**Background**

We make small toys in our own plant and want a hand-launched flying ball for indoor play, for children of 8 and over. It is a caged spherical drone without a remote control. The child starts it, lets go, watches it fly and catches it. We plan 200,000 a year.

**Goals**

- Hovers, flies a few metres out and comes back when launched with a backward tilt.
- The outside hardly turns in flight, so that a catch doesn't scrape the hand.
- Coloured light seen from every side in a dim room.
- Glossy metallic red outside.
- Ratings: 3.7 V supply, 5.5 W in hover, 0.13 h (about 8 minutes) of flight on a charge.
- Stops by itself when it is caught, knocked or blocked.
- Works cost of at most 6 euros, battery included.

**Constraints**

- At most 105 mm in any direction, and at most 35 g.
- A ball gauge of 12 mm must not enter the guard anywhere.
- Charges from a common Micro-USB B lead without opening the toy, in an hour at most. The lead's grip may measure up to 10.6 x 8.5 mm. Plugging in and pulling out may take 20 N.
- Can be switched off at rest with an adult fingertip, 15 mm wide.
- Still flies after a fall of 1.5 m on a hard floor, in any attitude.
- Dry rooms, 10 to 35 °C.
- Toy safety to EN 71-1 and EN IEC 62115.

---

## What hovering costs

I budget 28 g, but my tally of pieces is nearer 31 g, so I size for 0.30 N. The cage will spoil perhaps a fifth of the lift, so the blades must make 0.38 N. Through a disc of 77 mm (4,660 mm²) that takes at least 0.38^1.5 / √(2 × 1.2 × 0.00466) = 2.2 W in the air, at 5.8 m/s. Small blades and a small motor will need about three times that.

A larger ball doesn't help. At the 105 mm limit the disc could grow to 87 mm, which saves 12%. But the cage gains some 2 g, and hover power rises with weight to the power 1.5, so about 10% is lost again. I take 95 mm, which suits a child's hand better.

## One motor between two bodies

| Layout | At the limits | Verdict |
|---|---|---|
| One propeller, motor fixed to the cage | 2.6 mN m on about 2 × 10⁻⁵ kg m² turns the whole ball past 1,000 rpm within a second | scrapes the hand |
| Four propellers | 40 mm each fit, with enough disc area | four motors, four drives and attitude control strain 6 euros |
| One motor between a propeller and a counter-turning core | one motor, both bodies lift | chosen |

The propeller turns one way. The reaction turns the core the other way: fan, cell, board and lights. The cage is only carried along on a fixed axle. The spinning core should hold its launch tilt as a gyroscope does, so the return flight needs no steering. That must be flown to be believed.

The motor gives 1.19 mN m per ampere. Less 0.3 A idle, that is 2.6 mN m at 2.5 A and 3.2 at the 3 A limit. Hovering needs (2.2 − 0.3) × 1.19 = 2.3 mN m. I estimate 0.35 N through the cage at 2.6 mN m, 1.16 times the weight.

## Slow fan above, fast propeller below

At 3,200 rpm the fan blade moves at 9 m/s at 27 mm radius. Air arriving at 5.8 m/s meets it at 33°, so the blade stands at 43° there. Its outer ring joins the six blade tips. The three-bladed propeller is 68 mm across with 42 mm pitch and turns at 16,100 rpm.

## A cage that stays still

The core runs on two bronze bushes, 81 mm apart, on a 1.47 mm axle. Ball bearings this small would dent in a landing. I estimate 265 N there in a fall of 1.5 m. The chamfered bush bears on 9.1 mm² of its acetal washer, so the washer sees 29 MPa. End float of 0.5 mm leaves room for moulding scatter and a warm core.

The axle is pressed 4 mm into both poles, so they share the plug's push and pull. The openings of the lattice are at most 10 mm high. At the upper pole one spoke is left out and the ring drawn out, which gives a gate 10.5 mm deep. It clears the largest plug grip by 0.25 mm. The core is turned by hand to bring socket or button under it.

## Keeping the core straight and balanced

One aluminium tube, 2.99 x 2.2 x 77.8 mm, lines up sleeve, motor, fan and cap. Stacked plastic joints would each add their own tilt. The axle passes inside with 0.36 mm all round.

The cell stands 5.3 mm off the axis: 4.8 g × 5.3 = 25 g mm. The light hoop stands opposite, with a steel roller of 0.28 g at 20.6 mm radius. A thicker stretch of fan ring on the cell's side corrects the second plane.

At 3,200 rpm the cell pulls outward with 2.9 N. Its foam pad presses back with about 80 kPa × 125 mm² = 10 N.

## Lights and wiring

Eight lamps on the hoop pass any point 53 times a second, so they draw rings seen from all round. Everything electric rides on the core, and no wire crosses a turning joint. Three motor leads rise through a slot in the fan's floor and share the pod's neck with three cell leads. The board is keyed, so the two like sockets can't change places. An accelerometer senses knocks and catches, and a shunt senses a blocked rotor. A core that started at once would sweep its button from under the fingertip, at up to 2.2 m/s. So the controller must start the motor only 3 s after the button is let go, which leaves time to take the finger out of the gate. The program doesn't have this delay yet, and it must be added before release.

## Materials and processes

At 200,000 a year moulds pay for themselves, and snaps and keys come free with them.

| Piece | Material | Process | What it asks of the shape |
|---|---|---|---|
| Cage halves | PP | moulded, metallised, lacquered | core and cavity shut off in every opening |
| Fan, propeller | PP | moulded | parting along blade edges |
| Pod housing | ABS | moulded, two slides | waist, shoulder vents and windows open sideways |
| Pod cap, button, sleeve | ABS | moulded | draft along the axis |
| Light hoop | ABS | moulded flat | all features open sideways |
| Stator tube | aluminium 7075-T6 | cut, ground | one cylinder for all seats |
| Axle | stainless steel 304 | cut, ground | straight |
| Cell pad | foam | die-cut | flat |
| Control board | FR4 | etched, reflowed | round, 22 mm |

PP bends rather than cracks, and saves about 1.5 g on the cage against ABS. ABS takes cement, which locks the hoop's ends.

Bought: 1103 motor, two MR63 bearings, 200 mAh cell, sockets and plugs, switch, light strip, bushes, washers, roller and nine screws.

## Order of assembly and service

1. Press the tube, with the stator bonded on, into the fan. Slide on the bell with its propeller, then the sleeve.
2. Put in cell and pad, and snap the pod housing over the hub.
3. Lay in the board, press in the plugs, clip and cement the hoop, and screw on the cap.
4. Press the axle into the lower cage. Add washer, core and washer, press on the upper cage and drive seven screws from below.

Cage and cap unscrew, so board and button can be reached.

## Check against the brief

| Target | Verdict |
|---|---|
| 105 mm | met, 95 mm |
| 35 g | met: 28 g budgeted, about 31 g by tally |
| 3.7 V | met, one lithium cell |
| 5.5 W | missed: 2.2 A × 3.1 V = 6.8 W for the motor, 7.1 W with 0.3 W for the lights |
| 0.13 h | missed: 0.74 Wh lasts about 6 minutes |
| 12 mm gauge | met, largest gap 10.5 mm |
| Hover, out and back, still outside, self-stop | to be tested |
| Light all round | to be tested |
| Metallic red | to be tested for grip on PP |
| Plug grip | met on nominal sizes, with 0.25 mm to spare; to be tested on moulded parts |
| Charge in an hour | to be tested; 0.2 Ah / 0.3 A = 40 minutes, and the taper near full charge comes on top. If that passes the hour, the charger's current must rise; the cell takes 0.6 A |
| 20 N at the plug | to be tested |
| Fingertip on the button | to be tested; with the core low, a rigid round tip of 15 mm pushes it by about 0.3 mm, and the switch needs 0.15 mm |
| Fall of 1.5 m | to be tested; cap and pod may yield locally, so their stress under the 265 N must be worked out first, and walls or ribs thickened where it is too high |
| 10 to 35 °C | to be tested |
| EN 71-1, EN IEC 62115 | missed: a child's fingertip can reach the spinning core; the rest is to be tested |
| 6 euros | not costed; one motor, no steering and moulded parts serve it, but bought parts, mouldings and labour must be priced before release |

A larger cell would lengthen the flight, but it would eat into a lift margin of only 16%. To hover on 5.5 W, of which the lights leave the motor 5.2 W, the ball must come down to 31 × (5.2 / 6.8)^(2/3) = 26 g before release, and further if a closer cage costs lift. The flight must then be timed, as 0.74 / 5.5 = 0.13 h takes all that the cell holds. If it can't, I must ask the buyer whether 7.1 W and 6 minutes will do. A child's fingertip of 9 mm can enter some openings and reach the spinning core, although a palm can't. This could hurt a child, so before release the lattice must be closer, and the gate must have a cover that opens clear of plug and fingertip and springs shut. The lift must be worked out again with lattice and cover. The cemented hoop means that the cell can't be changed without breaking a joint. Whether the hoop's barbs hold in a fall without cement must be tried. None of this is put right in the model yet: it still has the open lattice, the cemented hoop and the weight of about 31 g, and it lacks the gate cover.

design.py (build123d, millimetres) builds the pieces and their assembly, and ends with product, the parts list, where each made piece names the folder of its shop programs. Its other words: bodies: what moves as one, the first standing still; joins: how the copies of a body hold; joints: a tree, each at 0 in the pose drawn; stops: copies that meet at the end of a range; followers: pushed along until they touch; cables: drawn only; order: each copy with the way it comes from, and how far; show: about six seconds of the product at work; yearly: how many are made in a year; spec: the ratings, loads, sizes and flows of such a product; drives: what moves each axis; balances: it walks, flies, swims or balances. Part 1 of 2:

FILE: design.py
"""Caged flying spinner ball. One motor turns a propeller one way and the whole core, with its fan and lights, the other way."""

import functools
import math

from build123d import *


# Heights are measured from the centre of the ball, along the axle.
wall = 0.9  # pod, cap and sleeve
draft = 1
least_draft = 0.8
press_tight = 0.08  # metal pressed into PP
slip_play = 0.04  # a pilot that slides on the stator tube
glue_play = 0.1  # a bonded seat
nip = 0.04  # how far a catch, plug or crush rib is drawn into what it presses

# Cage
ball_r = 47.5
rib_depth = 1.1
inner_r = ball_r - rib_depth
cross_rib_d = 1.3
meridian_w = 1.5
band_h = 4.9  # each half
band_bore = (46.45, 46.35)  # radius at the seam and at the band's edge
seam = 0.15
column_pairs = 7
column_pitch = 180 / column_pairs
first_column = -90
# The cross ribs belong to the two kinds of column in turn. With each: the angle from the first kind's middle to the meridian rib.
latitudes = [13.4, 18, 25, 31, 38, 44, 51, 57.5, 64.5, 70]
half_angles = [12.4, 12.4, 12.4, 14, 13, 15, 13, 16.5, 13, 18]
ring_half_angle = 14
low_rib_r = 46.05  # the thin lowest cross rib lies inside the band, where the core can shut off
pole_ring_r = (10.4, 11.8)
spokes, spoke_w, pole_hub_d, window_corner = 4, 2.4, 7, 1.2
# At the back of the upper pole a spoke is left out, the ring drawn out and the hub flattened:
# this gate passes a fingertip, and a Micro-USB B plug with the standard's largest grip, 10.6 x 8.5
gate_stretch, gate_flat = 2.4, 2.3
boss_d, boss_z, boss_depth = 4, 42, 4
# The undersides of hub, spokes and ring as (radius, height). The upper spokes arch over the button's path
lower_soffit = [(1, 44.6), (15, 43.2)]
upper_soffit = [(1, 43.4), (4.8, 46.1), (8.1, 45.7), (10, 43.9), (15, 42.9)]
post_r = 45.25
post_angle = first_column + half_angles[0]
upper_post_d, lower_post_d, post_h = 2.8, 4, 20  # the lower is 1.2 wider, to give the driver room
spigot_d, spigot_h = 2.1, 0.6
cage_screw_z = -1.6

# Thread-forming screws 1.2 x 5, for a PH000 driver
screw_d, screw_length, screw_head_d, screw_head_h = 1.2, 5, 2.3, 1
pilot_d, clear_d, counterbore_d, tip_room = 0.95, 1.4, 2.8, 0.6

# Axle and its bushes
bush_bore, bush_d, bush_h = 1.5, 4, 2
bush_play, bush_tight = 0.03, 0.04
axle_d, axle_bore, axle_length, axle_chamfer = bush_bore - bush_play, 1, 2 * (boss_z + boss_depth), 0.1  # capillary tube, for lightness
# Pressed home between crush ribs in both bosses, the axle ties the poles: they share a plug's push and pull
axle_seat_d, axle_flutes, axle_flute_d = axle_d - press_tight, 6, 0.4
washer_bore, washer_d, washer_t = 1.6, bush_d, 0.3
end_float = 0.5  # room for the mouldings' scatter and for a warm core
upper_bush_z = boss_z - washer_t - bush_h
lower_bush_z = -boss_z + washer_t + end_float

# Fan
fan_bottom = -5.5
ring_r, ring_h = (37.5, 38.5), 3
ring_z = fan_bottom + ring_h / 2
ring_notch, ring_jog = 0.5, 1.3  # the ring steps inward round the hoop
trim_t, trim_span, trim_at = 1, 125, 180  # the ring is thicker opposite the hoop, for balance
hub_r, hub_bore_r, hub_top = 13.4, 11.95, 17
floor_z = (-4.6, -3.6)
tube_boss_d, tube_boss_top, tube_land = 4.6, 1.4, 3
web_t, web_top, web_gap = 1.2, 12, 4.8
lead_slot_x, lead_slot = 4.4, (5.4, 2.2)  # the motor's plug passes
fan_blades, first_blade = 6, 30
# Blade sections: radius, middle of the nose (across, height), middle of the tail (across, height), camber, thickness.
fan_rows = [
    (10, 2.8, 11.2, -3, 1.6, 0.8, 0.9),
    (15, 4.2, 11.2, -4.4, 0, 1.2, 0.9),
    (21, 5.7, 10.4, -5.9, -1.9, 1.5, 0.9),
    (27, 6.3, 8.7, -6.7, -3.4, 1.5, 0.9),
    (32, 5.3, 5.7, -6.9, -4.3, 1.1, 0.85),
    (35.4, 2.6, 1.6, -6.7, -4.6, 0.6, 0.9),
    (37.8, -2.5, -3.8, -6.1, -4.7, 0.1, 0.9),
]
fan_edges, propeller_edges = (0.75, 0.55), (0.55, 0.28)  # the thickness of a blade's round nose, and of its tail
clip_w, catch_z, barb_h, barb, catch_slope, clip_play = 3, 13.8, 1.6, 0.5, 12, 0.2
skirt_play, crush_ribs, crush_rib_d = 0.1, 6, 1
key_w, key_h = 1.6, 1.2

# Pod housing, as (radius, height) from the skirt over the neck to the head
skirt_z, head_z, rim_z, waist_z = 12.2, 32.6, 37.2, 28.3
head_r, head_bore_r = 12.05, 11.15
pod_outside = [(14.16, skirt_z), (14.06, 17.8), (13, 18.8), (12.92, 24.9), (6.4, 27.4), (6.4, 29), (head_r + 0.08, 31.6), (head_r + 0.08, head_z), (head_r, rim_z)]
pod_inside = [(13.26, skirt_z), (13.19, hub_top), (12.1, hub_top), (12, 24.28), (5.53, 26.77), (5.5, waist_z), (5.53, 29.6), (head_bore_r - 0.1, 32.1), (head_bore_r, rim_z)]
shoulder_r, throat_r = 2.2, 0.7
vent_ys, vent_size, vent_z = (3, 8.2), (1.8, 5), 22.8
head_vent_r, head_vent_size, head_vent_angles = 8.4, (1.6, 2), (20, 60, 120, 160, 200, 240, 300, 340)
pod_screw_r, pod_boss_d = 8.8, 2.7
ledge_r, ledge_t, ledge_angles = 10, 1, (0, 68, 180, 248)
lead_notch_w, lead_notch_h = 4, 2

# Board and what stands on it, with the charge socket on -X and the switch on +X
head_turn = -40  # board and cap are turned so far on the pod: the lights' socket faces the hoop
board_d, board_hole_d, board_t, board_z = 22, 3.3, 0.8, 35.2
board_top = board_z + board_t
socket_x, socket_h = -6.8, 5
socket_mouth, socket_sheet, socket_flare = (6.9, 1.85), 0.3, (8, 3, 0.6)  # Micro-USB B, Molex 105133
switch_x, switch_size, plunger_d, plunger_h, switch_travel = 6.5, (3, 2.5, 1.2), 1.5, 0.4, 0.15
lamp_at = (-4.9, -6.6)
# The motor's socket, and the cell's half a turn on: Molex Pico-EZmate. The leads rise through a notch behind each.
lead_socket_at, lead_socket_size, lead_plug_size, lead_pitch = (-0.4, 4.75), (5.4, 4.5, 1.55), (4.2, 4, 1.25), 1.2
lead_socket_back = 2.5  # from the middle of its lands to where the leads leave
board_notch_w, board_notch_r = 3.8, 8.3
board_key_angle, board_key_r, board_key_top, board_key_play = 162, 10.3, 37, 0.25  # a rib in the head lets the board lie only one way round
strip_socket_r, strip_socket_size, strip_plug_size, strip_pitch = 8.6, (2.7, 4.6, 1.75), (2.9, 3.4, 1.15), 0.8  # JST SUR
strip_plug_out = 1.2

# Pod cap
cap_top, cap_corner = 41, 3
cap_boss_d, cap_boss_z, cap_post_d = 6, 37.9, 4.6
cap_nose_d, cap_nose_z, cap_nose_angle = 4.4, 37.2, 30  # the boss reaches down between the sockets to the tube's end
cap_rib_angles = (90 - head_turn, ledge_angles[1])  # ribs across the cap carry the bush's boss when the ball lands on its upper pole
cap_screw_z = board_top + 0.8
button_d, button_top, button_flange = 2.4, 45.2, (3.8, 1)  # a fingertip in the pole's gate pushes it past the switching point
button_z = board_top + switch_size[2] + plunger_h  # it lies on the switch, whose spring brings it back
button_play, button_float, button_guide_top = 0.25, 0.2, 42.4
lamp_hole_d, window_play = 1.2, 0.2

# Cell 601725, 27 long with its protection board. Its bay takes 6.6 x 17.5, a cell at its largest and swollen
cell_size, cell_edge = (6, 17, 27), 1.5
cell_x, cell_top = -tube_boss_d / 2 - cell_size[0] / 2, floor_z[1] + cell_size[2]
cell_stop, cell_stop_y, cell_play = (1, 2.6), 5.6, 0.5
cell_bay_w, cell_rib_h = 17.5, 6
cell_guide, cell_guide_y, cell_guide_z, cell_guide_ramp = (2.8, 1), 6.4, 18.5, (1, 2)  # two ribs in the pod keep the cell upright and off the tube
# The pad holds the cell on web and guides against the spin. It is closed-cell EVA of 80 kPa at 25% squeeze
pad_size, pad_corner, pad_t, pad_z = (9, 14), 1, 4, 7.5
pad_gap, pad_ramp, hub_mouth = 2.7, 2.4, 0.35  # a flat in the hub, with a ramp to its mouth, squeezes the pad by 30%

# Motor
# One straight tube runs from bush to bush and carries sleeve, motor, fan and cap in line.
tube_d, tube_bore, tube_chamfer = 3, 2.2, 0.15
bearing_play = 0.01  # the tube is ground under size, so that the motor's bearings slide on and float
tube_ground_d = tube_d - bearing_play
tube_room = 1.1  # under the upper bush: in a landing the pod sinks on the fan's floor, and the tube must not drive the bush out
tube_z = (lower_bush_z + bush_h, upper_bush_z - tube_room)
carrier_d, carrier_flange_d, carrier_flange, carrier_seat = 4, 5, 1.3, 4.2  # the stator's own hub
carrier_key, carrier_key_r = (0.8, 1.2, 0.5), 2.1
stator_d, stator_h, stator_teeth, coil_rise = 11, 3, 6, 0.8
stator_top = floor_z[0] - carrier_flange
shoulder_z = stator_top - carrier_seat
motor_bearing = (tube_d, 6, 2.5)  # MR63-ZZ: bore, outside, width
bearing_gap, bell_tight = 1, 0.01
bell_barb = 0.15  # a ridge at the hub's end keeps the propeller on
bell_d, bell_sheet, bell_h, bell_hub_d, magnets, air_gap = 14.2, 0.5, 5.1, 7.2, 8, 0.2
bell_floor_z = shoulder_z - 0.6
bell_end_z = shoulder_z - 2 * motor_bearing[2] - bearing_gap
motor_bearing_z = (shoulder_z - motor_bearing[2], bell_end_z)

# Propeller, by radius, chord and thickness; the angle follows from the pitch
propeller_blades, propeller_pitch, steepest = 3, 42, 26
propeller_hub_d, propeller_hub_h = 9.4, 4.5
propeller_chords = [(3.6, 4, 1.2), (8, 5.9, 1.1), (14, 7.4, 0.9), (20, 8.6, 0.85), (26, 8.4, 0.8), (31, 6.8, 0.75), (34, 4.6, 0.75)]

# Sleeve
sleeve_d, sleeve_nose_d, sleeve_land = 4.9, 4.2, 2
sleeve_ribs, sleeve_rib_w = 3, 0.4  # they carry the drafted bore on the tube, right down to the bush
sleeve_bore_draft = 0.5  # it leaves a shoulder on the bush, which takes the rotor in a landing
rotor_float = 0.2  # the bush stops on the tube's end, and keeps the sleeve clear of the motor's bearings
foot_d, foot_top = 6, -38.6

# Light hoop and strip
hoop_w, hoop_t, hoop_rib = 3, 1.2, 0.8  # the rib deepens the upper arc
hoop_gap = 0.4
hoop_x = ring_r[1] - ring_jog + hoop_gap + hoop_t / 2
hoop_arcs = [(44.5, 63), (34, -90)]  # radius and sweep, upward and downward from the fan ring
fender_w, fender_h = 1, 1  # a sloping lip runs ahead of the lamps and stands over them: a squeezed cage rides on it
weight_d, weight_length, weight_at = 3, 5, 39  # a steel roller next to the upper tenon balances the core in both planes
tenon_t, tenon_barb, tenon_tip, tenon_play = 1.4, 0.4, 1.1, 0.15  # the hoop's ends spring into eyes, where ABS cement locks them
tenons = [(15.3, head_z), (6, foot_top)]  # outer face and shoulder
lug_wall, lug_h = 1, 2
hook_t, hook_depth, hook_play = 1, 1.4, 0.1
strip_w, strip_t, strip_reach = 2.7, 0.2, (45, 31)
led_size, led_pitch, leds, lowest_led = (1.5, 1.6, 0.6), 10, 8, -29

core_turn = -50
ON_FLOOR = (Align.CENTER, Align.CENTER, Align.MIN)


def polar(r, angle):
    return r * math.cos(math.radians(angle)), r * math.sin(math.radians(angle))


def lean(height, angle=least_draft):
    """How far a drafted wall of that height leans."""
    return height * math.tan(math.radians(angle))


def between(table, x):
    """The value at x on the straight lines through a table of (x, value)."""
    table = sorted(table)
    for (x0, v0), (x1, v1) in zip(table, table[1:]):
        if x <= x1:
            return v0 + (v1 - v0) * max(x - x0, 0) / (x1 - x0)
    return table[-1][1]


def turned(*points):
    """A body of revolution about Z, from the corners (radius, height) of its section."""
    with BuildPart() as body:
        with BuildSketch(Plane.XZ):
            Polygon(*points, align=None)
        revolve(axis=Axis.Z)
    return body.part


def pin(d, z0, z1, taper=0.0, mouth=0.0):
    """A round pin or hole from z0 to z1. It widens by the angle taper, and has a lead-in at z0."""
    way = math.copysign(1, z1 - z0)
    start = [(d / 2 + mouth, z0), (d / 2, z0 + way * mouth)] if mouth else [(d / 2, z0)]
    return turned((0, z0), *start, (d / 2 + lean(abs(z1 - z0), taper), z1), (0, z1))


# ---------------------------------------------------------------- cage

def low_rib(past=0.0):
    """The lowest cross rib's section in (radius, height): lower inner, lower outer, upper outer and upper inner corner."""
    half = math.degrees(rib_depth / 2 / ball_r)
    low, high = latitudes[0] - half, latitudes[0] + half
    outer = low_rib_r / polar(1, low)[0]
    return [polar(inner_r - past, low), polar(outer, low), polar(outer, high), polar(inner_r - past, high)]


def rib_parting(latitude):
    """Where the tool parts on a cross rib: its outermost and innermost point in (radius, height)."""
    if latitude == latitudes[0]:
        return low_rib()[1::2]
    r, z = polar(ball_r - rib_depth / 2, latitude)
    return [(r + way * (cross_rib_d / 2 + 0.12), z) for way in (1, -1)]


def shut_off(kind):
    """The line on which core and cavity meet in a column: from the band, through each cross rib, to the pole ring."""
    ribs = [point for latitude in latitudes[kind::2] for point in rib_parting(latitude)]
    ring = pole_ring_r[1] - 0.3
    return [(band_bore[1], band_h), *ribs, (ring, math.sqrt((ball_r - rib_depth / 2) ** 2 - ring ** 2))]


def column_side(kind, widths):
    """One side of a column in plan. widths: (radius, width) of the meridian rib there."""
    nodes = [polar(ball_r - rib_depth / 2, latitude)[0] for latitude in latitudes]
    zigzag = [*zip(nodes, half_angles), (pole_ring_r[1], ring_half_angle)]
    radii = {ball_r + 3, pole_ring_r[0], *nodes[1 - kind::2][1:], *(r for r, z in shut_off(kind)), *(r for r, w in widths[1:])}
    side = []
    for r in sorted(radii, reverse=True):
        angle = column_pitch - between(zigzag, r) if kind else between(zigzag, r)
        side.append(polar(r, angle - math.degrees(between(widths, r) / 2 / r)))
    return side


def column_openings(kind, post_d):
    """The openings of one column, which lies along X. A post stands on its left (first kind) or right (second kind)."""
    swell = post_d + 0.35
    plain = [(0, meridian_w), (pole_ring_r[0], meridian_w)]
    post = [(0, meridian_w), (post_r - 0.6 * swell, meridian_w), (post_r - 0.22 * swell, swell)]
    left, right = (column_side(kind, widths) for widths in ((plain, post) if kind else (post, plain)))
    outline = [(x, -y) for x, y in right] + left[::-1]
    with BuildPart() as openings:
        for way in (1, -1):  # two cuts that lean opposite ways and cross at the shut-off: draft for cavity and core
            with BuildSketch():
                Polygon(*[(x, y - way * lean(between(shut_off(kind), math.hypot(x, y)), draft)) for x, y in outline], align=None)
            extrude(amount=ball_r + 2, dir=(0, way * lean(1, draft), 1))
        with BuildSketch(Plane.XZ):
            Circle(ball_r + 0.5)
            Circle(inner_r - 3, mode=Mode.SUBTRACT)
            with Locations((pole_ring_r[1] - 0.5, band_h)):
                Rectangle(ball_r, ball_r, align=Align.MIN, mode=Mode.INTERSECT)
            if kind == 0:
                Polygon(*low_rib(past=4), align=None, mode=Mode.SUBTRACT)
            with Locations(*[Rot(0, 0, latitude) * Pos(ball_r - rib_depth / 2, 0) for latitude in latitudes[2 - kind::2]]):
                Circle(cross_rib_d / 2, mode=Mode.SUBTRACT)
        revolve(axis=Axis.Z, mode=Mode.INTERSECT)
    return openings.part


def posts(z=0.0):
    return [Rot(0, 0, post_angle + 2 * column_pitch * k) * Pos(post_r, 0, z) for k in range(column_pairs)]


def pole_outline(r, gate):
    """An edge of the pole ring in plan: a circle, or drawn out toward +Y for the gate."""
    with BuildSketch() as outline:
        if gate:
            SlotCenterPoint((0, gate_stretch / 2), (0, gate_stretch), 2 * r)
        else:
            Circle(r)
    return outline.sketch


def pole_windows(gate):
    with BuildSketch() as windows:
        add(pole_outline(pole_ring_r[0], gate))
        Circle(pole_hub_d / 2, mode=Mode.SUBTRACT)
        if gate:
            with Locations((0, gate_flat)):
                Rectangle(pole_hub_d, pole_hub_d, align=(Align.CENTER, Align.MIN))
        with PolarLocations(pole_ring_r[1] / 2, spokes - gate, start_angle=180, angular_range=360 * (spokes - gate) / spokes):
            Rectangle(pole_ring_r[1], spoke_w, mode=Mode.SUBTRACT)
        fillet([corner for corner in windows.vertices() if min(abs(abs(v) - spoke_w / 2) for v in (corner.X, corner.Y)) < 1e-6], window_corner)
    return windows.sketch


def axle_seat():
    """The blind hole in a pole's boss. Flutes leave crush ribs, which yield so that the boss need not."""
    with BuildPart() as seat:
        add(pin(axle_seat_d, boss_z, boss_z + boss_depth, mouth=0.3))
        with Locations((0, 0, boss_z)), PolarLocations(axle_seat_d / 2, axle_flutes):
            Cylinder(axle_flute_d / 2, boss_depth, align=ON_FLOOR)
    return seat.part


def cage_dome(post_d, soffit, gate):
    """A cage half with its pole upward: band, lattice, posts, spoked pole and axle boss."""
    seam_latitude = math.degrees(seam / ball_r)
    with BuildPart() as pole:
        extrude(Pos(0, 0, boss_z - 4) * pole_outline(pole_ring_r[1], gate), amount=ball_r)
    with BuildPart() as room:
        with BuildSketch(Plane.XZ):
            with BuildLine():
                vault = CenterArc((0, 0), inner_r, 12, 78)
                Polyline(vault @ 1, (0, 0), (band_bore[0], 0), (band_bore[1], band_h + 0.4), vault @ 0)
            make_face()
        revolve(axis=Axis.Z)
        with Locations(*posts()):
            add(pin(post_d, 0, post_h, least_draft), mode=Mode.SUBTRACT)
        add(pole.part & turned((0, soffit[0][1]), *soffit, (soffit[-1][0], ball_r), (0, ball_r)), mode=Mode.SUBTRACT)
        add(pin(boss_d, boss_z, ball_r, draft), mode=Mode.SUBTRACT)
    with BuildPart() as lattice:
        for kind in (0, 1):
            openings = column_openings(kind, post_d)
            with PolarLocations(0, column_pairs, start_angle=first_column + kind * column_pitch):
                add(openings)
        add(pole.part, mode=Mode.SUBTRACT)
    with BuildPart() as dome:
        with BuildSketch(Plane.XZ):
            with BuildLine():
                outside = CenterArc((0, 0), ball_r, seam_latitude, 90 - seam_latitude)
                Polyline(outside @ 1, (0, 0), (ball_r - seam, 0), outside @ 0)
            make_face()
        revolve(axis=Axis.Z)
        add(room.part, mode=Mode.SUBTRACT)
        add(axle_seat(), mode=Mode.SUBTRACT)
        extrude(Pos(0, 0, boss_z) * pole_windows(gate), amount=ball_r - boss_z, dir=(0, 0, 1), mode=Mode.SUBTRACT)
        add(lattice.part, mode=Mode.SUBTRACT)
    return dome.part


def screw_well():
    """The counterbore in a lower post, pole upward. Above the band it opens outward as a channel."""
    with BuildPart() as well:
        add(pin(counterbore_d, -cage_screw_z, post_h, least_draft))
        with BuildSketch(Plane.YZ):
            with Locations((0, band_h + 0.6)):
                Trapezoid(counterbore_d - 0.6, post_h - band_h, 90 + draft, align=(Align.CENTER, Align.MIN))
        extrude(amount=lower_post_d)
    return well.part


@functools.cache
def make_upper_cage():
    with BuildPart() as cage:
        add(cage_dome(upper_post_d, upper_soffit, gate=True))
        with Locations(*posts()):
            add(pin(spigot_d, 0, -spigot_h, -10))
            add(pin(pilot_d, -spigot_h, cage_screw_z + screw_length + tip_room, mouth=0.1), mode=Mode.SUBTRACT)
    return cage.part


@functools.cache
def make_lower_cage():
    with BuildPart() as cage:
        add(cage_dome(lower_post_d, lower_soffit, gate=False))
        with Locations(*posts()):
            add(screw_well(), mode=Mode.SUBTRACT)
            add(pin(spigot_d + 0.15, 0, spigot_h, mouth=0.15), mode=Mode.SUBTRACT)
            add(pin(clear_d, 0, band_h), mode=Mode.SUBTRACT)
        mirror(about=Plane.XY, mode=Mode.REPLACE)
    return cage.part


def make_axle():
    with BuildPart() as axle:
        Cylinder(axle_d / 2, axle_length)
        chamfer(axle.edges().filter_by(GeomType.CIRCLE), axle_chamfer)
        Hole(axle_bore / 2)
    return axle.part


# ---------------------------------------------------------------- fan and propeller

def blade(rows, edges):
    """A blade along X, of a cambered aerofoil with a round nose and a thinner tail."""
    nose_r, tail_r = (edge / 2 for edge in edges)
    with BuildPart() as part:
        for x, lead_y, lead_z, trail_y, trail_z, camber, thick in rows:
            nose, tail = Vector(lead_y, lead_z), Vector(trail_y, trail_z)
            ahead = (nose - tail).normalized()
            up = Vector(-ahead.Y, ahead.X) * math.copysign(1, ahead.X)
            middle = (nose + tail) / 2 + Vector(0, camber)
            with BuildSketch(Plane.YZ.offset(x)):
                with BuildLine():
                    back, face = (ThreePointArc(tail + way * tail_r, middle + way * thick / 2, nose + way * nose_r) for way in (up, -up))
                    ThreePointArc(back @ 1, nose + ahead * nose_r, face @ 1)
                    ThreePointArc(back @ 0, tail - ahead * tail_r, face @ 0)
                make_face()
        loft()
    return part.part


def under_section(row, floor, past):
    """What lies under a blade section: bounded by its mean line, reaching past its edges, and widening down to the floor."""
    x, lead_y, lead_z, trail_y, trail_z, camber, thick = row
    way, reach = math.copysign(1, lead_y - trail_y), past + fan_edges[0] / 2
    with BuildSketch(Plane.YZ.offset(x)) as section:
        with BuildLine():
            mean = ThreePointArc((trail_y, trail_z), ((lead_y + trail_y) / 2, (lead_z + trail_z) / 2 + camber), (lead_y, lead_z))
            Polyline(mean @ 1, (lead_y + way * reach, lead_z), (lead_y + way * (reach + lean(lead_z - floor, 3)), floor),
                     (trail_y - way * (reach + lean(trail_z - floor, 3)), floor), (trail_y - way * reach, trail_z), mean @ 0)
        make_face()
    return section.sketch


def hub_radius(z):
    return hub_r - lean(z - fan_bottom, least_draft)


def hub_reliefs():
    """Under each blade and barb the hub's wall is drawn downward, so there it narrows toward the bottom."""
    root = [between([(row[0], row[k]) for row in fan_rows], hub_r - 0.6) for k in range(len(fan_rows[0]))]
    with BuildPart() as panel:
        extrude(Pos(1.8, 0, 0) * under_section(root, fan_bottom - 1, 0.45), amount=4.5, dir=(-1, 0, 0))
    with BuildPart() as reliefs:
        with PolarLocations(0, fan_blades, start_angle=first_blade):
            add(panel.part)
        with BuildSketch(Plane.YZ):
            with Locations((0, catch_z)):
                Trapezoid(clip_w + 1.4, catch_z - fan_bottom + 1, 90 + draft, rotation=180, align=(Align.CENTER, Align.MIN))
        extrude(amount=hub_r + 1.2, both=True)
        add(pin(2 * hub_radius(catch_z) - 0.1, catch_z, fan_bottom - 1, -least_draft), mode=Mode.SUBTRACT)
    return reliefs.part


@functools.cache
def make_fan():
    ring_top, mouth_r = fan_bottom + ring_h, hub_bore_r + lean(hub_top - floor_z[1], least_draft)
    bay_x, bay_y, bay_w, ring_t = ring_r[1] - ring_jog, fender_w / 2, hoop_w + fender_w + 2 * tenon_play, ring_r[1] - ring_r[0]
    with BuildPart() as cup:
        add(turned((0, floor_z[1]), (hub_bore_r, floor_z[1]), (mouth_r, hub_top - 2 * hub_mouth), (mouth_r + hub_mouth, hub_top), (0, hub_top)))
        add(pin(tube_boss_d - 0.1, floor_z[1], tube_boss_top, -least_draft), mode=Mode.SUBTRACT)
        with BuildSketch(Plane.XZ):  # the flat that the cell's pad leans on
            flat, knee = cell_x - cell_size[0] / 2 - pad_gap, hub_top - pad_ramp
            Polygon((flat, floor_z[1]), (flat - lean(knee - floor_z[1], least_draft), knee), (-mouth_r - hub_mouth - 0.1, hub_top), (-hub_r, hub_top), (-hub_r, floor_z[1]), align=None)
        extrude(amount=hub_r, both=True, mode=Mode.SUBTRACT)
        with BuildPart(mode=Mode.SUBTRACT):  # and the web that the cell leans on, open round the tube
            with BuildSketch(Plane.XZ):
                with Locations((-tube_boss_d / 2 + web_t / 2, floor_z[1])):
                    Trapezoid(web_t, web_top - floor_z[1], 90 - least_draft, align=(Align.CENTER, Align.MIN))
            extrude(amount=hub_r, both=True)
            with BuildSketch(Plane.YZ):
                with Locations((0, tube_boss_top - 0.5)):
                    Trapezoid(web_gap + 1, web_top, 90 + 3, align=(Align.CENTER, Align.MIN))
            extrude(amount=hub_r, both=True, mode=Mode.SUBTRACT)
        with BuildSketch(Plane.XY.offset(floor_z[1])):  # and two ribs at the cell's edges
            with Locations(*[(cell_x, way * (cell_bay_w + hub_r) / 2) for way in (1, -1)]):
                Rectangle(cell_stop[0], hub_r)
        extrude(amount=cell_rib_h, taper=least_draft, mode=Mode.SUBTRACT)
    with BuildPart() as fan:
        add(turned((0, fan_bottom), (hub_r, fan_bottom), (hub_radius(hub_top), hub_top - 0.3), (hub_radius(hub_top) - 0.15, hub_top), (0, hub_top)))
        add(turned((ring_r[0], fan_bottom), (ring_r[1], fan_bottom), (ring_r[1] - lean(ring_h), ring_top), (ring_r[0] + lean(ring_h), ring_top)))
        with BuildSketch(Plane.XZ.rotated((0, 0, trim_at - trim_span / 2))):
            inner, outer = ring_r[1] - 0.3, ring_r[1] + trim_t
            Polygon((inner, fan_bottom), (outer, fan_bottom), (outer - lean(ring_h), ring_top), (inner, ring_top), align=None)
        revolve(axis=Axis.Z, revolution_arc=trim_span)
        with Locations((bay_x - ring_t, bay_y, fan_bottom)):  # the bay that the hoop lies in
            Box(ring_jog + ring_t / 2, bay_w + 2 * ring_t, ring_h, align=(Align.MIN, Align.CENTER, Align.MIN))
        with Locations((bay_x, bay_y, ring_z)):
            Box(4, bay_w, 2 * ring_h, align=(Align.MIN, Align.CENTER, Align.CENTER), mode=Mode.SUBTRACT)
        with Locations((bay_x, bay_y, ring_top)):  # and the notch for its hook
            Box(4, bay_w, 2 * ring_notch, mode=Mode.SUBTRACT)
        add(hub_reliefs(), mode=Mode.SUBTRACT)
        one = blade(fan_rows, fan_edges)
        with PolarLocations(0, fan_blades, start_angle=first_blade):
            add(one)
        add(cup.part, mode=Mode.SUBTRACT)
        add(pin(2 * hub_bore_r - 0.4, fan_bottom, floor_z[0], -draft), mode=Mode.SUBTRACT)  # room for the motor
        add(pin(tube_d - press_tight, floor_z[0], floor_z[0] + tube_land, mouth=0.2), mode=Mode.SUBTRACT)
        add(pin(tube_d - press_tight, floor_z[0] + tube_land, tube_boss_top, least_draft), mode=Mode.SUBTRACT)
        with Locations((-carrier_key_r, 0, floor_z[0])):
            Box(carrier_key[0] + 0.6, carrier_key[1] + 0.1, carrier_key[2] + 0.1, align=ON_FLOOR, mode=Mode.SUBTRACT)
        with BuildSketch(Plane.XY.offset(floor_z[0])):  # a slot for the motor leads, and cooling holes
            with Locations((lead_slot_x, 0)):
                SlotOverall(*lead_slot, rotation=90)
            with PolarLocations(hub_bore_r - 3.4, 3, start_angle=-55, angular_range=165):
                Circle(2)
        extrude(amount=floor_z[1] - floor_z[0], mode=Mode.SUBTRACT)
        with BuildSketch(Plane.XZ):  # two barbs, whose sloping catches draw the pod housing down on the rim
            foot, rise = hub_radius(catch_z), lean(barb + skirt_play, catch_slope)
            tip = foot + barb + skirt_play
            Polygon((foot - 0.3, catch_z), (foot, catch_z), (tip, catch_z + rise), (tip, catch_z + rise + 0.3), (foot - 0.3, catch_z + barb_h + 0.7), align=None)
            mirror(about=Plane.YZ)
        extrude(amount=clip_w / 2, both=True)
        with Locations((0, hub_r, hub_top)):
            Box(key_w + 0.2, 4, 2 * (key_h + 0.2), mode=Mode.SUBTRACT)
    return fan.part


def propeller_rows():
    rows = []
    for r, chord, thick in propeller_chords:
        across, rise = polar(chord / 2, min(math.degrees(math.atan(propeller_pitch / (2 * math.pi * r))), steepest))
        z = propeller_hub_h / 2
        rows.append((r, -across, z + rise, across, z - rise, 0.05 * chord, thick))
    return rows


@functools.cache
def make_propeller():
    with BuildPart() as propeller:
        add(pin(propeller_hub_d, 0, propeller_hub_h, -least_draft))
        one = blade(propeller_rows(), propeller_edges)
        with PolarLocations(0, propeller_blades):
            add(one)
        add(pin(bell_hub_d - press_tight, propeller_hub_h, 0, mouth=0.2), mode=Mode.SUBTRACT)
    return propeller.part


# ---------------------------------------------------------------- pod

def pod_body(outline, radii):
    """The pod's outside or inside as one solid; radii: {corner: radius}."""
    with BuildPart() as body:
        with BuildSketch(Plane.XZ) as section:
            Polygon((0, skirt_z), *outline, (0, rim_z), align=None)
            for corner, radius in radii.items():
                fillet(section.vertices().sort_by_distance((*outline[corner], 0))[0], radius)
        revolve(axis=Axis.Z)
    return body.part


def pod_skin():
    return pod_body(pod_outside, {3: shoulder_r, 4: throat_r, 5: throat_r, 6: 1.5})


def pod_room():
    return pod_body(pod_inside, {3: shoulder_r - wall, 4: throat_r + wall, 6: throat_r + wall, 7: 0.6})


def eye(x, z):
    """The hole for one of the hoop's tenons; the room that lets the barb pass is on its inner side."""
    with BuildPart() as hole:
        with BuildSketch(Plane.XY.offset(z)):
            with Locations((x, 0)):
                Rectangle(tenon_t + tenon_barb + tenon_play, hoop_w + tenon_play, align=(Align.MAX, Align.CENTER))
        extrude(amount=-lug_h)
    return hole.part


def lug(x, z, reach):
    """An arm from the radius reach out round an eye."""
    with BuildPart() as arm:
        with BuildSketch(Plane.XY.offset(z)) as plan:
            with Locations((reach, 0)):
                Rectangle(x + lug_wall - reach, hoop_w + tenon_play + 2 * lug_wall, align=(Align.MIN, Align.CENTER))
            fillet(plan.vertices().group_by(Axis.X)[-1], lug_wall)
        extrude(amount=-lug_h)
        add(eye(x, z), mode=Mode.SUBTRACT)
    return arm.part


def ledges():
    """Four ribs in the head and four in the cap hold the board's edge between them."""
    with BuildSketch() as ribs:
        with Locations(*[Rot(0, 0, angle) * Pos(ledge_r + 1, 0) for angle in ledge_angles]):
            Rectangle(2, ledge_t)
    return ribs.sketch


def board_key(play=0.0):
    """The rib that keys the board, in the board's plan; with play, its notch."""
    with BuildSketch() as key:
        with Locations(Rot(0, 0, board_key_angle) * Pos(board_key_r + 1, 0)):
            RectangleRounded(2 + 2 * play, ledge_t + 2 * play, 0.25 + play)
    return key.sketch


def pod_screws(z=0.0, turn=0.0):
    """The cap's screws: on Y in the pod, and turned by -head_turn on board and cap."""
    return [Rot(0, 0, turn + angle) * Pos(pod_screw_r, 0, z) for angle in (90, 270)]


def lead_sockets(z=0.0):
    """The motor's and the cell's socket on the board, each with its leads leaving along Y."""
    return [Rot(0, 0, angle) * Pos(*lead_socket_at, z) for angle in (0, 180)]


def skirt_ribs():
    """Crush ribs that take up the skirt's play on the fan's hub; each starts with a lead-in."""
    r = crush_rib_d / 2
    with BuildPart() as ribs:
        with PolarLocations(hub_radius(hub_top - 1) - nip + r, crush_ribs, start_angle=30):
            add(turned((0, catch_z), (r - 0.25, catch_z), (r, catch_z + 1.5), (r, hub_top), (0, hub_top)))
    return ribs.part


def cell_guides():
    """Two ribs that hang from the pod's shoulder behind the cell, between the vents; each starts with a lead-in."""
    face = cell_x + cell_size[0] / 2 + lean(cell_top - cell_guide_z)
    with BuildPart() as ribs:
        with BuildSketch(Plane.XY.offset(cell_guide_z)):
            with Locations((face, cell_guide_y)):
                Rectangle(*cell_guide, align=(Align.MIN, Align.CENTER))
        extrude(amount=waist_z - cell_guide_z, taper=-least_draft)
        tip = ribs.faces().sort_by(Axis.Z)[0]
        chamfer(tip.edges().sort_by(Axis.X)[0], *cell_guide_ramp, reference=tip)
        mirror(about=Plane.XZ)
    return ribs.part


@functools.cache
def make_pod_housing():
    with BuildPart() as room:
        add(pod_room())
        with Locations(*pod_screws()):
            add(pin(pod_boss_d, board_z, waist_z, draft), mode=Mode.SUBTRACT)
        extrude(Pos(0, 0, board_z) * Rot(0, 0, head_turn) * ledges(), amount=waist_z - board_z, taper=-draft, mode=Mode.SUBTRACT)
        extrude(Pos(0, 0, board_key_top) * Rot(0, 0, head_turn) * board_key(), amount=waist_z - board_key_top, taper=-draft, mode=Mode.SUBTRACT)
        with BuildSketch(Plane.XY.offset(cell_top + cell_play)):  # two ribs keep the cell down
            with Locations((cell_x, cell_stop_y), (cell_x, -cell_stop_y)):
                Rectangle(*cell_stop)
        extrude(amount=waist_z - cell_top - cell_play, taper=-draft, mode=Mode.SUBTRACT)
        add(cell_guides(), mode=Mode.SUBTRACT)
        with Locations((0, hub_r, hub_top - key_h)):
            Box(key_w, 2.4, key_h, align=ON_FLOOR, mode=Mode.SUBTRACT)
        add(skirt_ribs(), mode=Mode.SUBTRACT)
    with BuildPart() as pod:
        add(pod_skin())
        add(lug(*tenons[0], head_bore_r - 1))
        add(room.part, mode=Mode.SUBTRACT)
        with Locations(*pod_screws()):
            add(pin(pilot_d, board_z, cap_screw_z - screw_length - tip_room, mouth=0.15), mode=Mode.SUBTRACT)
        with BuildSketch(Plane.YZ):  # windows for the fan's barbs, and vents that run over the shoulder
            with Locations((0, catch_z + lean(skirt_play, catch_slope) + nip)):
                Rectangle(clip_w + 2 * clip_play, barb_h + 2 * clip_play, align=(Align.CENTER, Align.MIN))
            with Locations(*[(way * y, vent_z) for y in vent_ys for way in (1, -1)]):
                Rectangle(*vent_size)
        extrude(amount=hub_r + 2, both=True, mode=Mode.SUBTRACT)
        with BuildSketch(Plane.XY.offset(head_z)):  # vents under the board
            with Locations(*[Rot(0, 0, angle) * Pos(head_vent_r, 0) for angle in head_vent_angles]):
                Rectangle(*head_vent_size)
        extrude(amount=waist_z - head_z, taper=draft, mode=Mode.SUBTRACT)
        with Locations((head_r, 0, board_top)):
            Box(4, lead_notch_w, lead_notch_h, align=ON_FLOOR, mode=Mode.SUBTRACT)
    return pod.part


def socket_outline(grow):
    """The Micro-USB B mouth, grown all round, with its long side along Y and its wide face toward -X."""
    long, short = socket_mouth[0] / 2 + grow, socket_mouth[1] / 2 + grow
    return [(-short, long), (-short, -long), (short - 0.75, -long), (short, -long + 0.75), (short, long - 0.75), (short - 0.75, long)]


@functools.cache
def make_pod_cap():
    ceiling, bush_top, guide_d = cap_top - wall, upper_bush_z + bush_h, button_d + button_play + 2 * wall + 0.1
    with BuildPart() as room:
        add(turned((0, board_top), (head_bore_r, board_top), (head_bore_r - lean(ceiling - board_top), ceiling), (0, ceiling)))
        fillet(room.edges().filter_by(GeomType.CIRCLE).sort_by(Axis.Z)[-1], cap_corner - wall)
        add(pin(cap_boss_d, cap_boss_z, ceiling, draft), mode=Mode.SUBTRACT)
        add(pin(cap_nose_d, cap_nose_z, cap_boss_z, cap_nose_angle), mode=Mode.SUBTRACT)
        with BuildSketch(Plane.XY.offset(board_top)):  # screw posts and four ribs, which also centre the cap in the head
            with Locations(*[place * Pos(2, 0) for place in pod_screws(turn=-head_turn)]):
                SlotCenterToCenter(4, cap_post_d)
        extrude(amount=cap_top - board_top, taper=-least_draft, mode=Mode.SUBTRACT)
        extrude(Pos(0, 0, board_top) * ledges(), amount=cap_top - board_top, taper=-draft, mode=Mode.SUBTRACT)
        for angle in cap_rib_angles:  # one from post to post, one from ledge to ledge
            with BuildSketch(Plane.XY.offset(cap_boss_z)):
                Rectangle(2 * head_r, wall, rotation=angle)
            extrude(amount=cap_top - cap_boss_z, taper=-draft, mode=Mode.SUBTRACT)
        with Locations((switch_x, 0, 0)):
            add(pin(guide_d, button_z + button_flange[1] + button_float, ceiling, draft), mode=Mode.SUBTRACT)
    with BuildPart() as cap:
        add(turned((0, board_top), (head_bore_r - 0.22, board_top), (head_bore_r - 0.08, board_top + 0.2), (head_bore_r - 0.08, rim_z), (head_r, rim_z), (head_r - lean(cap_top - rim_z, draft), cap_top), (0, cap_top)))
        fillet(cap.edges().filter_by(GeomType.CIRCLE).sort_by(Axis.Z)[-1], cap_corner)
        add(pin(cap_boss_d + 0.2, cap_top, bush_top - 0.1, -15))
        with Locations((switch_x, 0, 0)):
            add(pin(guide_d, cap_top, button_guide_top, -3))
        add(room.part, mode=Mode.SUBTRACT)
        add(pin(bush_d - bush_tight, bush_top - 0.1, upper_bush_z, mouth=0.2), mode=Mode.SUBTRACT)
        add(pin(tube_d + slip_play, cap_nose_z, upper_bush_z, mouth=0.3), mode=Mode.SUBTRACT)
        with Locations((switch_x, 0, 0)):
            add(pin(button_d + button_play, button_z + button_flange[1] + button_float, button_guide_top, mouth=0.2), mode=Mode.SUBTRACT)
        with Locations(*pod_screws(turn=-head_turn)):
            add(pin(counterbore_d, cap_screw_z, cap_top, draft), mode=Mode.SUBTRACT)
            add(pin(clear_d, board_top, cap_screw_z), mode=Mode.SUBTRACT)
        with BuildSketch(Plane.XY.offset(cap_top)):
            with Locations((socket_x, 0)):
                RectangleRounded(socket_flare[1] + 2 * window_play, socket_flare[0] + 2 * window_play, 2 * window_play)
            with Locations(lamp_at):
                Circle(lamp_hole_d / 2)
        extrude(amount=-2, mode=Mode.SUBTRACT)
        with Locations(Rot(0, 0, -head_turn) * Pos(head_r, 0, board_top)):
            Box(4, lead_notch_w, lead_notch_h, align=ON_FLOOR, mode=Mode.SUBTRACT)
    return cap.part


def make_button():
    """A stem on a flange, which keeps it in the cap; the flange's underside is at 0."""
    with BuildPart() as button:
        Cylinder(button_flange[0] / 2, button_flange[1], align=ON_FLOOR)
        add(pin(button_d, button_flange[1], button_top - button_z, -least_draft))
        fillet(button.edges().filter_by(GeomType.CIRCLE).sort_by(Axis.Z)[-1], 0.6)
    return button.part


def board_outline():
    with BuildSketch() as outline:
        Circle(board_d / 2)
        with Locations(*[place * Pos(0, board_notch_r - lead_socket_at[1]) for place in lead_sockets()]):
            RectangleRounded(board_notch_w, board_d / 2, 0.8, align=(Align.CENTER, Align.MIN), mode=Mode.SUBTRACT)
        add(board_key(board_key_play), mode=Mode.SUBTRACT)
        Circle(board_hole_d / 2, mode=Mode.SUBTRACT)
        with Locations(*pod_screws(turn=-head_turn)):
            Circle(clear_d / 2, mode=Mode.SUBTRACT)
    return outline.sketch


def make_board():
    with BuildPart() as board:
        extrude(board_outline(), amount=board_t)
    return board.part


def make_cell_pad():
    with BuildPart() as pad:
        with BuildSketch():
            RectangleRounded(pad_size[1], pad_size[0], pad_corner)
        extrude(amount=pad_t)
    return pad.part


# ---------------------------------------------------------------- motor tube, sleeve and hoop

def make_stator_tube():
    with BuildPart() as tube:
        with BuildSketch(Plane.XY.offset(tube_z[0])):
            Circle(tube_ground_d / 2)
            Circle(tube_bore / 2, mode=Mode.SUBTRACT)
        extrude(amount=tube_z[1] - tube_z[0])
        chamfer(tube.edges().filter_by(GeomType.CIRCLE).group_by(SortBy.RADIUS)[-1], tube_chamfer)
    return tube.part


@functools.cache
def make_sleeve():
    """It slides on the tube and is free to turn until the hoop's tenon clocks it."""
    top, bottom = bell_end_z - rotor_float, lower_bush_z + 0.1
    with BuildPart() as bore:
        add(pin(tube_d + 3 * slip_play, top - sleeve_land, tube_z[0], sleeve_bore_draft))
        for k in range(sleeve_ribs):
            with BuildSketch(Plane.YZ.rotated((0, 0, 360 * (k + 0.5) / sleeve_ribs)).offset((tube_d + slip_play) / 2)):
                with Locations((0, tube_z[0])):
                    Trapezoid(sleeve_rib_w + 2 * lean(top - tube_z[0], 0.6), top - tube_z[0], 90.6, align=(Align.CENTER, Align.MIN))
            extrude(amount=1, mode=Mode.SUBTRACT)
        add(pin(tube_d + slip_play, top, top - sleeve_land, mouth=0.1))
    with BuildPart() as sleeve:
        add(turned((0, top), (sleeve_nose_d / 2, top), (sleeve_d / 2, top - 0.6), (sleeve_d / 2 + lean(top - foot_top - 1.6, least_draft), foot_top + 1), (foot_d / 2 - lean(lug_h, draft), foot_top),
                   (foot_d / 2, foot_top - lug_h), (foot_d / 2 - 0.1, bottom), (0, bottom)))
        add(lug(*tenons[1], 0))
        add(bore.part, mode=Mode.SUBTRACT)
        add(pin(bush_d - bush_tight, bottom, tube_z[0], mouth=0.2), mode=Mode.SUBTRACT)
    return sleeve.part


def hoop_path(lift=0.0, reach=None):
    """The hoop's two arcs in the XZ plane, lifted off its middle; reach: their lengths, if they end early."""
    with BuildLine() as path:
        for k, (radius, sweep) in enumerate(hoop_arcs):
            CenterArc((hoop_x - radius, ring_z), radius + lift, 0, math.copysign(math.degrees(reach[k] / (radius + lift)), sweep) if reach else sweep)
    return path.edges()


def on_hoop(distance, lift):
    """The place at a distance along the hoop from the fan ring, with Z pointing outward."""
    radius = hoop_arcs[distance < 0][0]
    return Pos(hoop_x - radius, 0, ring_z) * Rot(0, 90 - math.degrees(distance / (radius + lift)), 0) * Pos(0, 0, radius + lift)


def weight_place():
    """The middle of the balance weight in the XZ plane: its eye lies against the hoop's inside."""
    middle = on_hoop(weight_at, 0) * Pos(0, 0, -(weight_d + hoop_t) / 2 - 0.4)
    return middle.position.X, middle.position.Z


def along_arc(k, section, sweep):
    """A section of (lift off the hoop's middle, Y), swept from the fan ring along its upper (0) or lower (1) arc."""
    with BuildPart() as part:
        with BuildSketch(Plane.XY.offset(ring_z)):
            Polygon(*[(hoop_x + lift, y) for lift, y in section], align=None)
        revolve(axis=Axis((hoop_x - hoop_arcs[k][0], 0, ring_z), (0, 1 if k else -1, 0)), revolution_arc=abs(sweep))
    return part.part


@functools.cache
def make_light_hoop():
    rest, side, half = fan_bottom + ring_h - ring_notch, hoop_w / 2, hoop_t / 2
    fender = [(-half, side), (half + fender_h, side), (half + fender_h, side + 0.4), (half - 0.2, side + fender_w), (-half, side + fender_w)]
    with BuildPart() as hoop:
        with BuildSketch(Plane.XZ):
            radius, sweep = hoop_arcs[0]
            with BuildLine(mode=Mode.PRIVATE) as rib:
                CenterArc((hoop_x - radius, ring_z), radius - hoop_rib, 2.5, sweep - 2.5)
            trace([*hoop_path(), *rib.edges()], line_width=hoop_t)
            with Locations(weight_place()):
                Circle((weight_d + glue_play) / 2 + hook_t)
                Circle((weight_d + glue_play) / 2, mode=Mode.SUBTRACT)
            for (x, z), rise in zip(tenons, (2, hoop_t - 0.2)):
                with Locations((x, z)):
                    end = -lug_h - tenon_tip
                    Polygon((-tenon_t - 0.4, rise), (-tenon_t - 0.4, 0), (-tenon_t, 0), (-tenon_t, end + 0.3), (0.3 - tenon_t, end), (-0.3, end), (tenon_barb, -lug_h - 0.3), (tenon_barb, -lug_h),
                            (0, -lug_h), (0, 0), (lug_wall, 0), (lug_wall, rise), align=None)
            inside = ring_r[0] - ring_jog - hook_play  # the hook takes the hoop's outward pull into the fan ring
            heel, tip = ring_r[1] - ring_jog + hook_play, rest - hook_depth  # its heel stands on the ring, so that the arcs keep the barbs latched
            Polygon((hoop_x, tip), (hoop_x, rest + 2 * hook_t), (inside - hook_t, rest + hook_t), (inside - hook_t, tip), (inside - 0.3, tip), (inside, tip + 0.4), (inside, rest),
                    (heel, rest), (heel, tip + 0.4), (heel + 0.4, tip), align=None)
        extrude(amount=side, both=True)
        add(along_arc(0, fender, hoop_arcs[0][1]))
        add(along_arc(1, fender, math.degrees(strip_reach[1] / hoop_arcs[1][0])))
    return hoop.part


# ---------------------------------------------------------------- bought parts

def make_screw():
    with BuildPart() as screw:
        add(turned((0, -screw_length), (0.1, -screw_length), (screw_d / 2, -screw_length + 0.8 * screw_d), (screw_d / 2, 0), (screw_head_d / 2, 0), (screw_head_d / 2, 0.55), (0.75, screw_head_h), (0, screw_head_h)))
        with BuildSketch(Plane.XY.offset(screw_head_h)):
            Rectangle(1.3, 0.3)
            Rectangle(0.3, 1.3)
        extrude(amount=-0.6, mode=Mode.SUBTRACT)
    return screw.part


def make_washer():
    return turned((washer_bore / 2, 0), (washer_d / 2, 0), (washer_d / 2, washer_t), (washer_bore / 2, washer_t))


def make_bush():
    with BuildPart() as bush:
        Cylinder(bush_d / 2, bush_h, align=ON_FLOOR)
        Hole(bush_bore / 2)
        chamfer(bush.edges().filter_by(GeomType.CIRCLE), 0.1)
    return bush.part


def make_inner_ring(bore, outside, width):
    r, z = bore / 2 + 0.35, width / 2
    return turned((bore / 2, 0), (r, 0), (r, z - 0.3), (r - 0.15, z - 0.2), (r - 0.15, z + 0.2), (r, z + 0.3), (r, width), (bore / 2, width))


def make_outer_ring(bore, outside, width):
    # Shields and balls are one with this ring; the balls are a ridge in the inner ring's groove
    r, z, rim, back = bore / 2 + 0.38, width / 2, outside / 2 - 0.4, 0.15
    return turned((r, back), (rim, back), (rim, 0), (outside / 2, 0), (outside / 2, width), (rim, width), (rim, width - back), (r, width - back),
                  (r, z + 0.28), (r - 0.15, z + 0.18), (r - 0.15, z - 0.18), (r, z - 0.28))


def make_stator():
    with BuildPart() as stator:
        with BuildSketch():
            Circle(stator_d / 2)
            Circle(stator_d / 2 - 0.5, mode=Mode.SUBTRACT)
            with PolarLocations(stator_d / 2, stator_teeth, start_angle=180 / stator_teeth):
                Rectangle(2, 1, mode=Mode.SUBTRACT)
            with PolarLocations(3.8, stator_teeth):
                Rectangle(2.8, 1.2)
            Circle(2.7)
        extrude(amount=-stator_h)
        Cylinder(carrier_flange_d / 2, carrier_flange, align=ON_FLOOR)
        add(turned((0, 0), (carrier_d / 2, 0), (carrier_d / 2, 0.2 - carrier_seat), (carrier_d / 2 - 0.2, -carrier_seat), (0, -carrier_seat)))
        with Locations((-carrier_key_r, 0, carrier_flange)):
            Box(*carrier_key, align=ON_FLOOR)
        add(pin(tube_d + slip_play, carrier_flange, -carrier_seat, mouth=0.15), mode=Mode.SUBTRACT)
    return stator.part

def make_coils():
    with BuildPart() as coils:
        for k in range(stator_teeth):
            with BuildSketch(Plane.YZ.rotated((0, 0, 360 * k / stator_teeth)).offset(2.75)):
                with Locations((0, -stator_h / 2)):
                    RectangleRounded(2.7, stator_h + 2 * coil_rise, 1)
                    Rectangle(1.2, stator_h, mode=Mode.SUBTRACT)
            extrude(amount=2)
        add(turned((2.6, 0), (2.95, 0), (2.95, 0.5), (2.6, 0.5)))  # the star point
    return coils.part


def make_bell():
    """The motor's rotor; the underside of its floor is at 0."""
    floor, end, seat = shoulder_z - bell_floor_z, bell_end_z - bell_floor_z, (motor_bearing[1] - bell_tight) / 2
    outer, inner, hub = bell_d / 2, bell_d / 2 - bell_sheet, bell_hub_d / 2
    with BuildPart() as bell:
        add(turned((seat, floor), (inner, floor), (inner, bell_h), (outer, bell_h), (outer, 0.4), (outer - 0.4, 0), (hub, 0), (hub, -propeller_hub_h), (hub + bell_barb, -propeller_hub_h),
                   (hub + bell_barb, -propeller_hub_h - 0.2), (hub - 0.2, end), (seat, end), (seat, end + motor_bearing[2]), (seat - 0.3, end + motor_bearing[2]), (seat - 0.3, floor - motor_bearing[2]), (seat, floor - motor_bearing[2])))
        with BuildSketch(Plane.XY.offset(stator_top - bell_floor_z + 0.2)):
            Circle(inner + 0.1)
            Circle(stator_d / 2 + air_gap, mode=Mode.SUBTRACT)
            with PolarLocations(inner - 1, magnets):
                Rectangle(3, 0.7, mode=Mode.SUBTRACT)
        extrude(amount=-stator_h - 0.4)
        with PolarLocations(5.6, 6):
            Cylinder(0.7, floor, align=ON_FLOOR, mode=Mode.SUBTRACT)
    return bell.part


def make_cell():
    with BuildPart() as cell:
        with BuildSketch():
            RectangleRounded(*cell_size[:2], cell_edge)
        extrude(amount=cell_size[2])
        fillet(cell.faces().sort_by(Axis.Z)[-1].edges(), 0.8)
    return cell.part


def make_socket():
    with BuildPart() as socket:
        with BuildSketch():
            Polygon(*socket_outline(socket_sheet), align=None)
        extrude(amount=socket_h)
        with BuildSketch(Plane.XY.offset(socket_h)):
            RectangleRounded(socket_flare[1], socket_flare[0], 0.5)
        extrude(amount=-socket_flare[2])
        with BuildSketch(Plane.XY.offset(socket_h)):
            Polygon(*socket_outline(0), align=None)
            with Locations((-0.35, 0)):
                Rectangle(0.6, 5, mode=Mode.SUBTRACT)
        extrude(amount=-3.5, mode=Mode.SUBTRACT)
    return socket.part


def make_lead_plug(less=0.0):
    """In its socket's place. It is pressed down from above; two ears key it and take the leads' pull."""
    with BuildPart() as plug:
        with BuildSketch(Plane.XY.offset(lead_socket_size[2])):
            with Locations((0, lead_socket_back)):
                Rectangle(lead_plug_size[0] - less, lead_plug_size[1], align=(Align.CENTER, Align.MAX))
            Rectangle(lead_plug_size[0] + 0.5, 1)
        extrude(amount=-lead_plug_size[2])
    return plug.part


def make_lead_socket():
    with BuildPart() as socket:
        with Locations((0, lead_socket_back, 0)):
            Box(*lead_socket_size, align=(Align.CENTER, Align.MAX, Align.MIN))
        add(make_lead_plug(less=nip), mode=Mode.SUBTRACT)
    return socket.part


def make_strip_plug(less=0.0):
    """In its socket's place. It is pushed in along -X; a rib on top keys it."""
    with BuildPart() as plug:
        with Locations((strip_socket_size[0] / 2 + strip_plug_out, 0, strip_socket_size[2] / 2)):
            Box(strip_plug_size[0], strip_plug_size[1] - less, strip_plug_size[2], align=(Align.MAX, Align.CENTER, Align.CENTER))
            Box(strip_plug_size[0], 1, strip_plug_size[2] / 2 + 0.15, align=(Align.MAX, Align.CENTER, Align.MIN))
    return plug.part


def make_strip_socket():
    with BuildPart() as socket:
        Box(*strip_socket_size, align=ON_FLOOR)
        add(make_strip_plug(less=nip), mode=Mode.SUBTRACT)
    return socket.part


def make_switch():
    with BuildPart() as switch:
        Box(*switch_size, align=ON_FLOOR)
        add(pin(plunger_d + 0.06, switch_size[2], switch_size[2] - 0.6 - switch_travel), mode=Mode.SUBTRACT)
    return switch.part


def make_plunger():
    return pin(plunger_d, switch_size[2] - 0.6, switch_size[2] + plunger_h)


def make_light_strip():
    with BuildPart() as strip:
        with BuildSketch(Plane.XZ):
            trace(hoop_path((hoop_t + strip_t) / 2, strip_reach), line_width=strip_t)
        extrude(amount=strip_w / 2, both=True)
    return strip.part


def make_weight():
    with BuildPart() as weight:
        Cylinder(weight_d / 2, weight_length)
        chamfer(weight.edges().filter_by(GeomType.CIRCLE), 0.2)
    return weight.part


def make_led():
    with BuildPart() as led:
        Box(*led_size, align=ON_FLOOR)
    return led.part


# ---------------------------------------------------------------- assembly

ball = Pos(0, 0, ball_r)
core = ball * Rot(0, 0, core_turn)
head = core * Rot(0, 0, head_turn)
led_places = [on_hoop(lowest_led + led_pitch * k, hoop_t / 2 + strip_t) for k in range(leds)]

if __name__ == "__main__":
    screw, washer, led = make_screw(), make_washer(), make_led()
    bush, lead_socket, lead_plug = make_bush(), make_lead_socket(), make_lead_plug()
    motor_inner, motor_outer = make_inner_ring(*motor_bearing), make_outer_ring(*motor_bearing)
    assembly = Compound(children=[
        ball * make_lower_cage(),  # Lower cage-1
        ball * make_upper_cage(),  # Upper cage-1
        *[ball * post * Rot(180, 0, 0) * screw for post in posts(cage_screw_z)],  # Cage screw
        ball * make_axle(),  # Axle-1
        *[ball * Pos(0, 0, z) * washer for z in (-boss_z, boss_z - washer_t)],  # Thrust washer
        *[core * Pos(0, 0, z) * bush for z in (lower_bush_z, upper_bush_z)],  # Axle bush
        core * make_fan(),  # Fan-1
        core * make_pod_housing(),  # Pod housing-1
        head * make_pod_cap(),  # Pod cap-1
        head * Pos(switch_x, 0, button_z) * make_button(),  # Button-1
        *[core * place * screw for place in pod_screws(cap_screw_z)],  # Cap screw
        head * Pos(0, 0, board_z) * make_board(),  # Control board-1
        head * Pos(socket_x, 0, board_top) * make_socket(),  # Charge socket-1
        head * Pos(switch_x, 0, board_top) * make_switch(),  # Power switch-1
        head * Pos(switch_x, 0, board_top) * make_plunger(),  # Switch plunger-1
        *[head * place * lead_socket for place in lead_sockets(board_top)],  # Lead socket
        *[head * place * lead_plug for place in lead_sockets(board_top)],  # Lead plug
        core * Pos(strip_socket_r, 0, board_top) * make_strip_socket(),  # Strip socket-1
        core * Pos(strip_socket_r, 0, board_top) * make_strip_plug(),  # Strip plug-1
        core * Pos(cell_x, 0, floor_z[1]) * make_cell(),  # Cell-1
        core * Pos(cell_x - cell_size[0] / 2, 0, pad_z) * Rot(0, -90, 0) * make_cell_pad(),  # Cell pad-1
        core * make_stator_tube(),  # Stator tube-1
        core * Pos(0, 0, stator_top) * make_stator(),  # Motor stator-1
        core * Pos(0, 0, stator_top) * make_coils(),  # Motor coils-1
        core * Pos(0, 0, bell_floor_z) * make_bell(),  # Motor bell-1
        *[core * Pos(0, 0, z) * motor_inner for z in motor_bearing_z],  # Motor bearing inner ring
        *[core * Pos(0, 0, z) * motor_outer for z in motor_bearing_z],  # Motor bearing outer ring
        core * Pos(0, 0, bell_floor_z - propeller_hub_h) * Rot(0, 0, 40) * make_propeller(),  # Propeller-1
        core * make_sleeve(),  # Sleeve-1
        core * make_light_hoop(),  # Light hoop-1
        core * Plane.XZ.location * Pos(weight_place()) * make_weight(),  # Balance weight-1
        core * make_light_strip(),  # Light strip-1
        *[core * place * led for place in led_places],  # Strip LED
    ])


def on_core(*point):
    return [round(v, 2) for v in (core * Pos(*point)).position]


def core_way(*way):
    return [round(v, 3) for v in Vector(*way).normalized().rotate(Axis.Z, core_turn)]


def lead(d, colour, *stations):
    """A wire on the core, through (point, direction) pairs."""
    return {"d": d, "finish": f"{colour} plastic", "through": [["core", on_core(*point), core_way(*way)] for point, way in stations]}


def copies(name, count):
    return [f"{name}-{k + 1}" for k in range(count)]


def bearing(k):
    return [f"Motor bearing inner ring-{k}", f"Motor bearing outer ring-{k}"]


def to_plug(k, pole):
    """A lead's stations from the neck, out under the board and up through its notch, into a pole of lead plug k."""
    turn, x, z = head_turn + 180 * k, lead_socket_at[0] + lead_pitch * (pole - 1), board_top + lead_socket_size[2] - lead_plug_size[2] / 2
    back = lead_socket_at[1] + lead_socket_back
    stations = [((0.8 * x, back - 1.5 * lead_bend, waist_z + 1), UP), ((x, back, z - 2 * lead_bend), (0, 1, 0)), ((x, back + lead_bend, z - lead_bend), UP), ((x, back, z), (0, -1, 0))]
    return [[tuple(Vector(*v).rotate(Axis.Z, turn)) for v in station] for station in stations]


UP, DOWN = [0, 0, 1], [0, 0, -1]
lead_bend = 2.4
strip_end = on_hoop(strip_reach[0] - 0.8, hoop_t / 2 + strip_t + 0.2).position
strip_plug_end = strip_socket_r + strip_socket_size[0] / 2 + strip_plug_out
motor_leads = [lead(0.7, colour, ((lead_slot_x - 0.1, 0.9 * (1 - k), stator_top + coil_rise), UP), ((lead_slot_x - 0.1, 0.9 * (1 - k), floor_z[1] + 3), UP), *to_plug(0, k))
               for k, colour in enumerate(("blue", "yellow", "green"))]
cell_leads = [lead(0.7, colour, ((-3.4, -3.2 + k, cell_top), UP), *to_plug(1, 2 - k)) for k, colour in enumerate(("red", "black", "white"))]
strip_leads = [lead(0.4, colour, ((strip_end.X, strip_pitch * (k - 1), strip_end.Z), (-8, 0, 5)), ((strip_plug_end, strip_pitch * (k - 1), board_top + strip_socket_size[2] / 2), (-1, 0, 0)))
               for k, colour in enumerate(("red", "green", "black"))]

# The bell's hub has a straight knurl, which is drawn smooth
MOTOR = "frameless brushless outrunner motor 1103, 8000 KV, 0.3 ohm, 3.7 V, 0.3 A idle, 2.5 A, 3 A peak, with a hollow stator hub and a knurled 7.2 mm rotor hub"
MOTOR_BEARING = "ball bearing MR63-ZZ, 3 x 6 x 2.5"
STRIP = "flexible addressable RGB LED strip 2.7 mm, 100 a metre, 3.7 V 0.3 W, self-adhesive"
SWITCH = "tactile switch B3U-1000P, 3 x 2.5, 12 V 50 mA"
# The cage is flame-treated, primed, vacuum-metallised and lacquered red
RED, GREY, PALE = "#c4121f glossy metallic paint", "#b4b4b8 plastic", "#dcdadf plastic"

product = {
    "name": "Flying spinner ball",
    "yearly": 200000,
    "pieces": {
        "Upper cage": {"folder": "upper_cage", "material": "PP", "finish": RED},
        "Lower cage": {"folder": "lower_cage", "material": "PP", "finish": RED},
        "Axle": {"folder": "axle", "material": "stainless steel 304", "finish": "stainless steel"},
        "Fan": {"folder": "fan", "material": "PP", "finish": PALE},
        "Propeller": {"folder": "propeller", "material": "PP", "finish": PALE},
        "Pod housing": {"folder": "pod_housing", "material": "ABS", "finish": GREY},
        "Pod cap": {"folder": "pod_cap", "material": "ABS", "finish": GREY},
        "Button": {"folder": "button", "material": "ABS", "finish": "black plastic"},
        "Sleeve": {"folder": "sleeve", "material": "ABS", "finish": GREY},
        "Light hoop": {"folder": "light_hoop", "material": "ABS", "finish": PALE},
        "Stator tube": {"folder": "stator_tube", "material": "aluminium 7075-T6", "finish": "aluminium"},
        "Cell pad": {"folder": "cell_pad", "material": "foam", "finish": "black foam"},
        "Control board": {"folder": "control_board", "material": "FR4", "finish": "blue"},
        "Cage screw": {"bought": "TAPPING 1.2x5"},
        "Cap screw": {"bought": "TAPPING 1.2x5"},
        "Thrust washer": {"bought": "acetal thrust washer 1.6 x 4 x 0.3", "material": "acetal (POM)", "finish": "white plastic", "grams": 0.004},
        "Balance weight": {"bought": "steel roller DIN 5402, 3 x 5", "material": "bearing steel 100Cr6", "finish": "steel", "grams": 0.28},
        "Axle bush": {"bought": "sintered bronze bush 1.5 x 4 x 2, oiled", "material": "sintered bronze", "finish": "bronze", "grams": 0.14},
        "Motor bearing inner ring": {"bought": MOTOR_BEARING, "material": "bearing steel 100Cr6", "finish": "steel", "grams": 0.08},
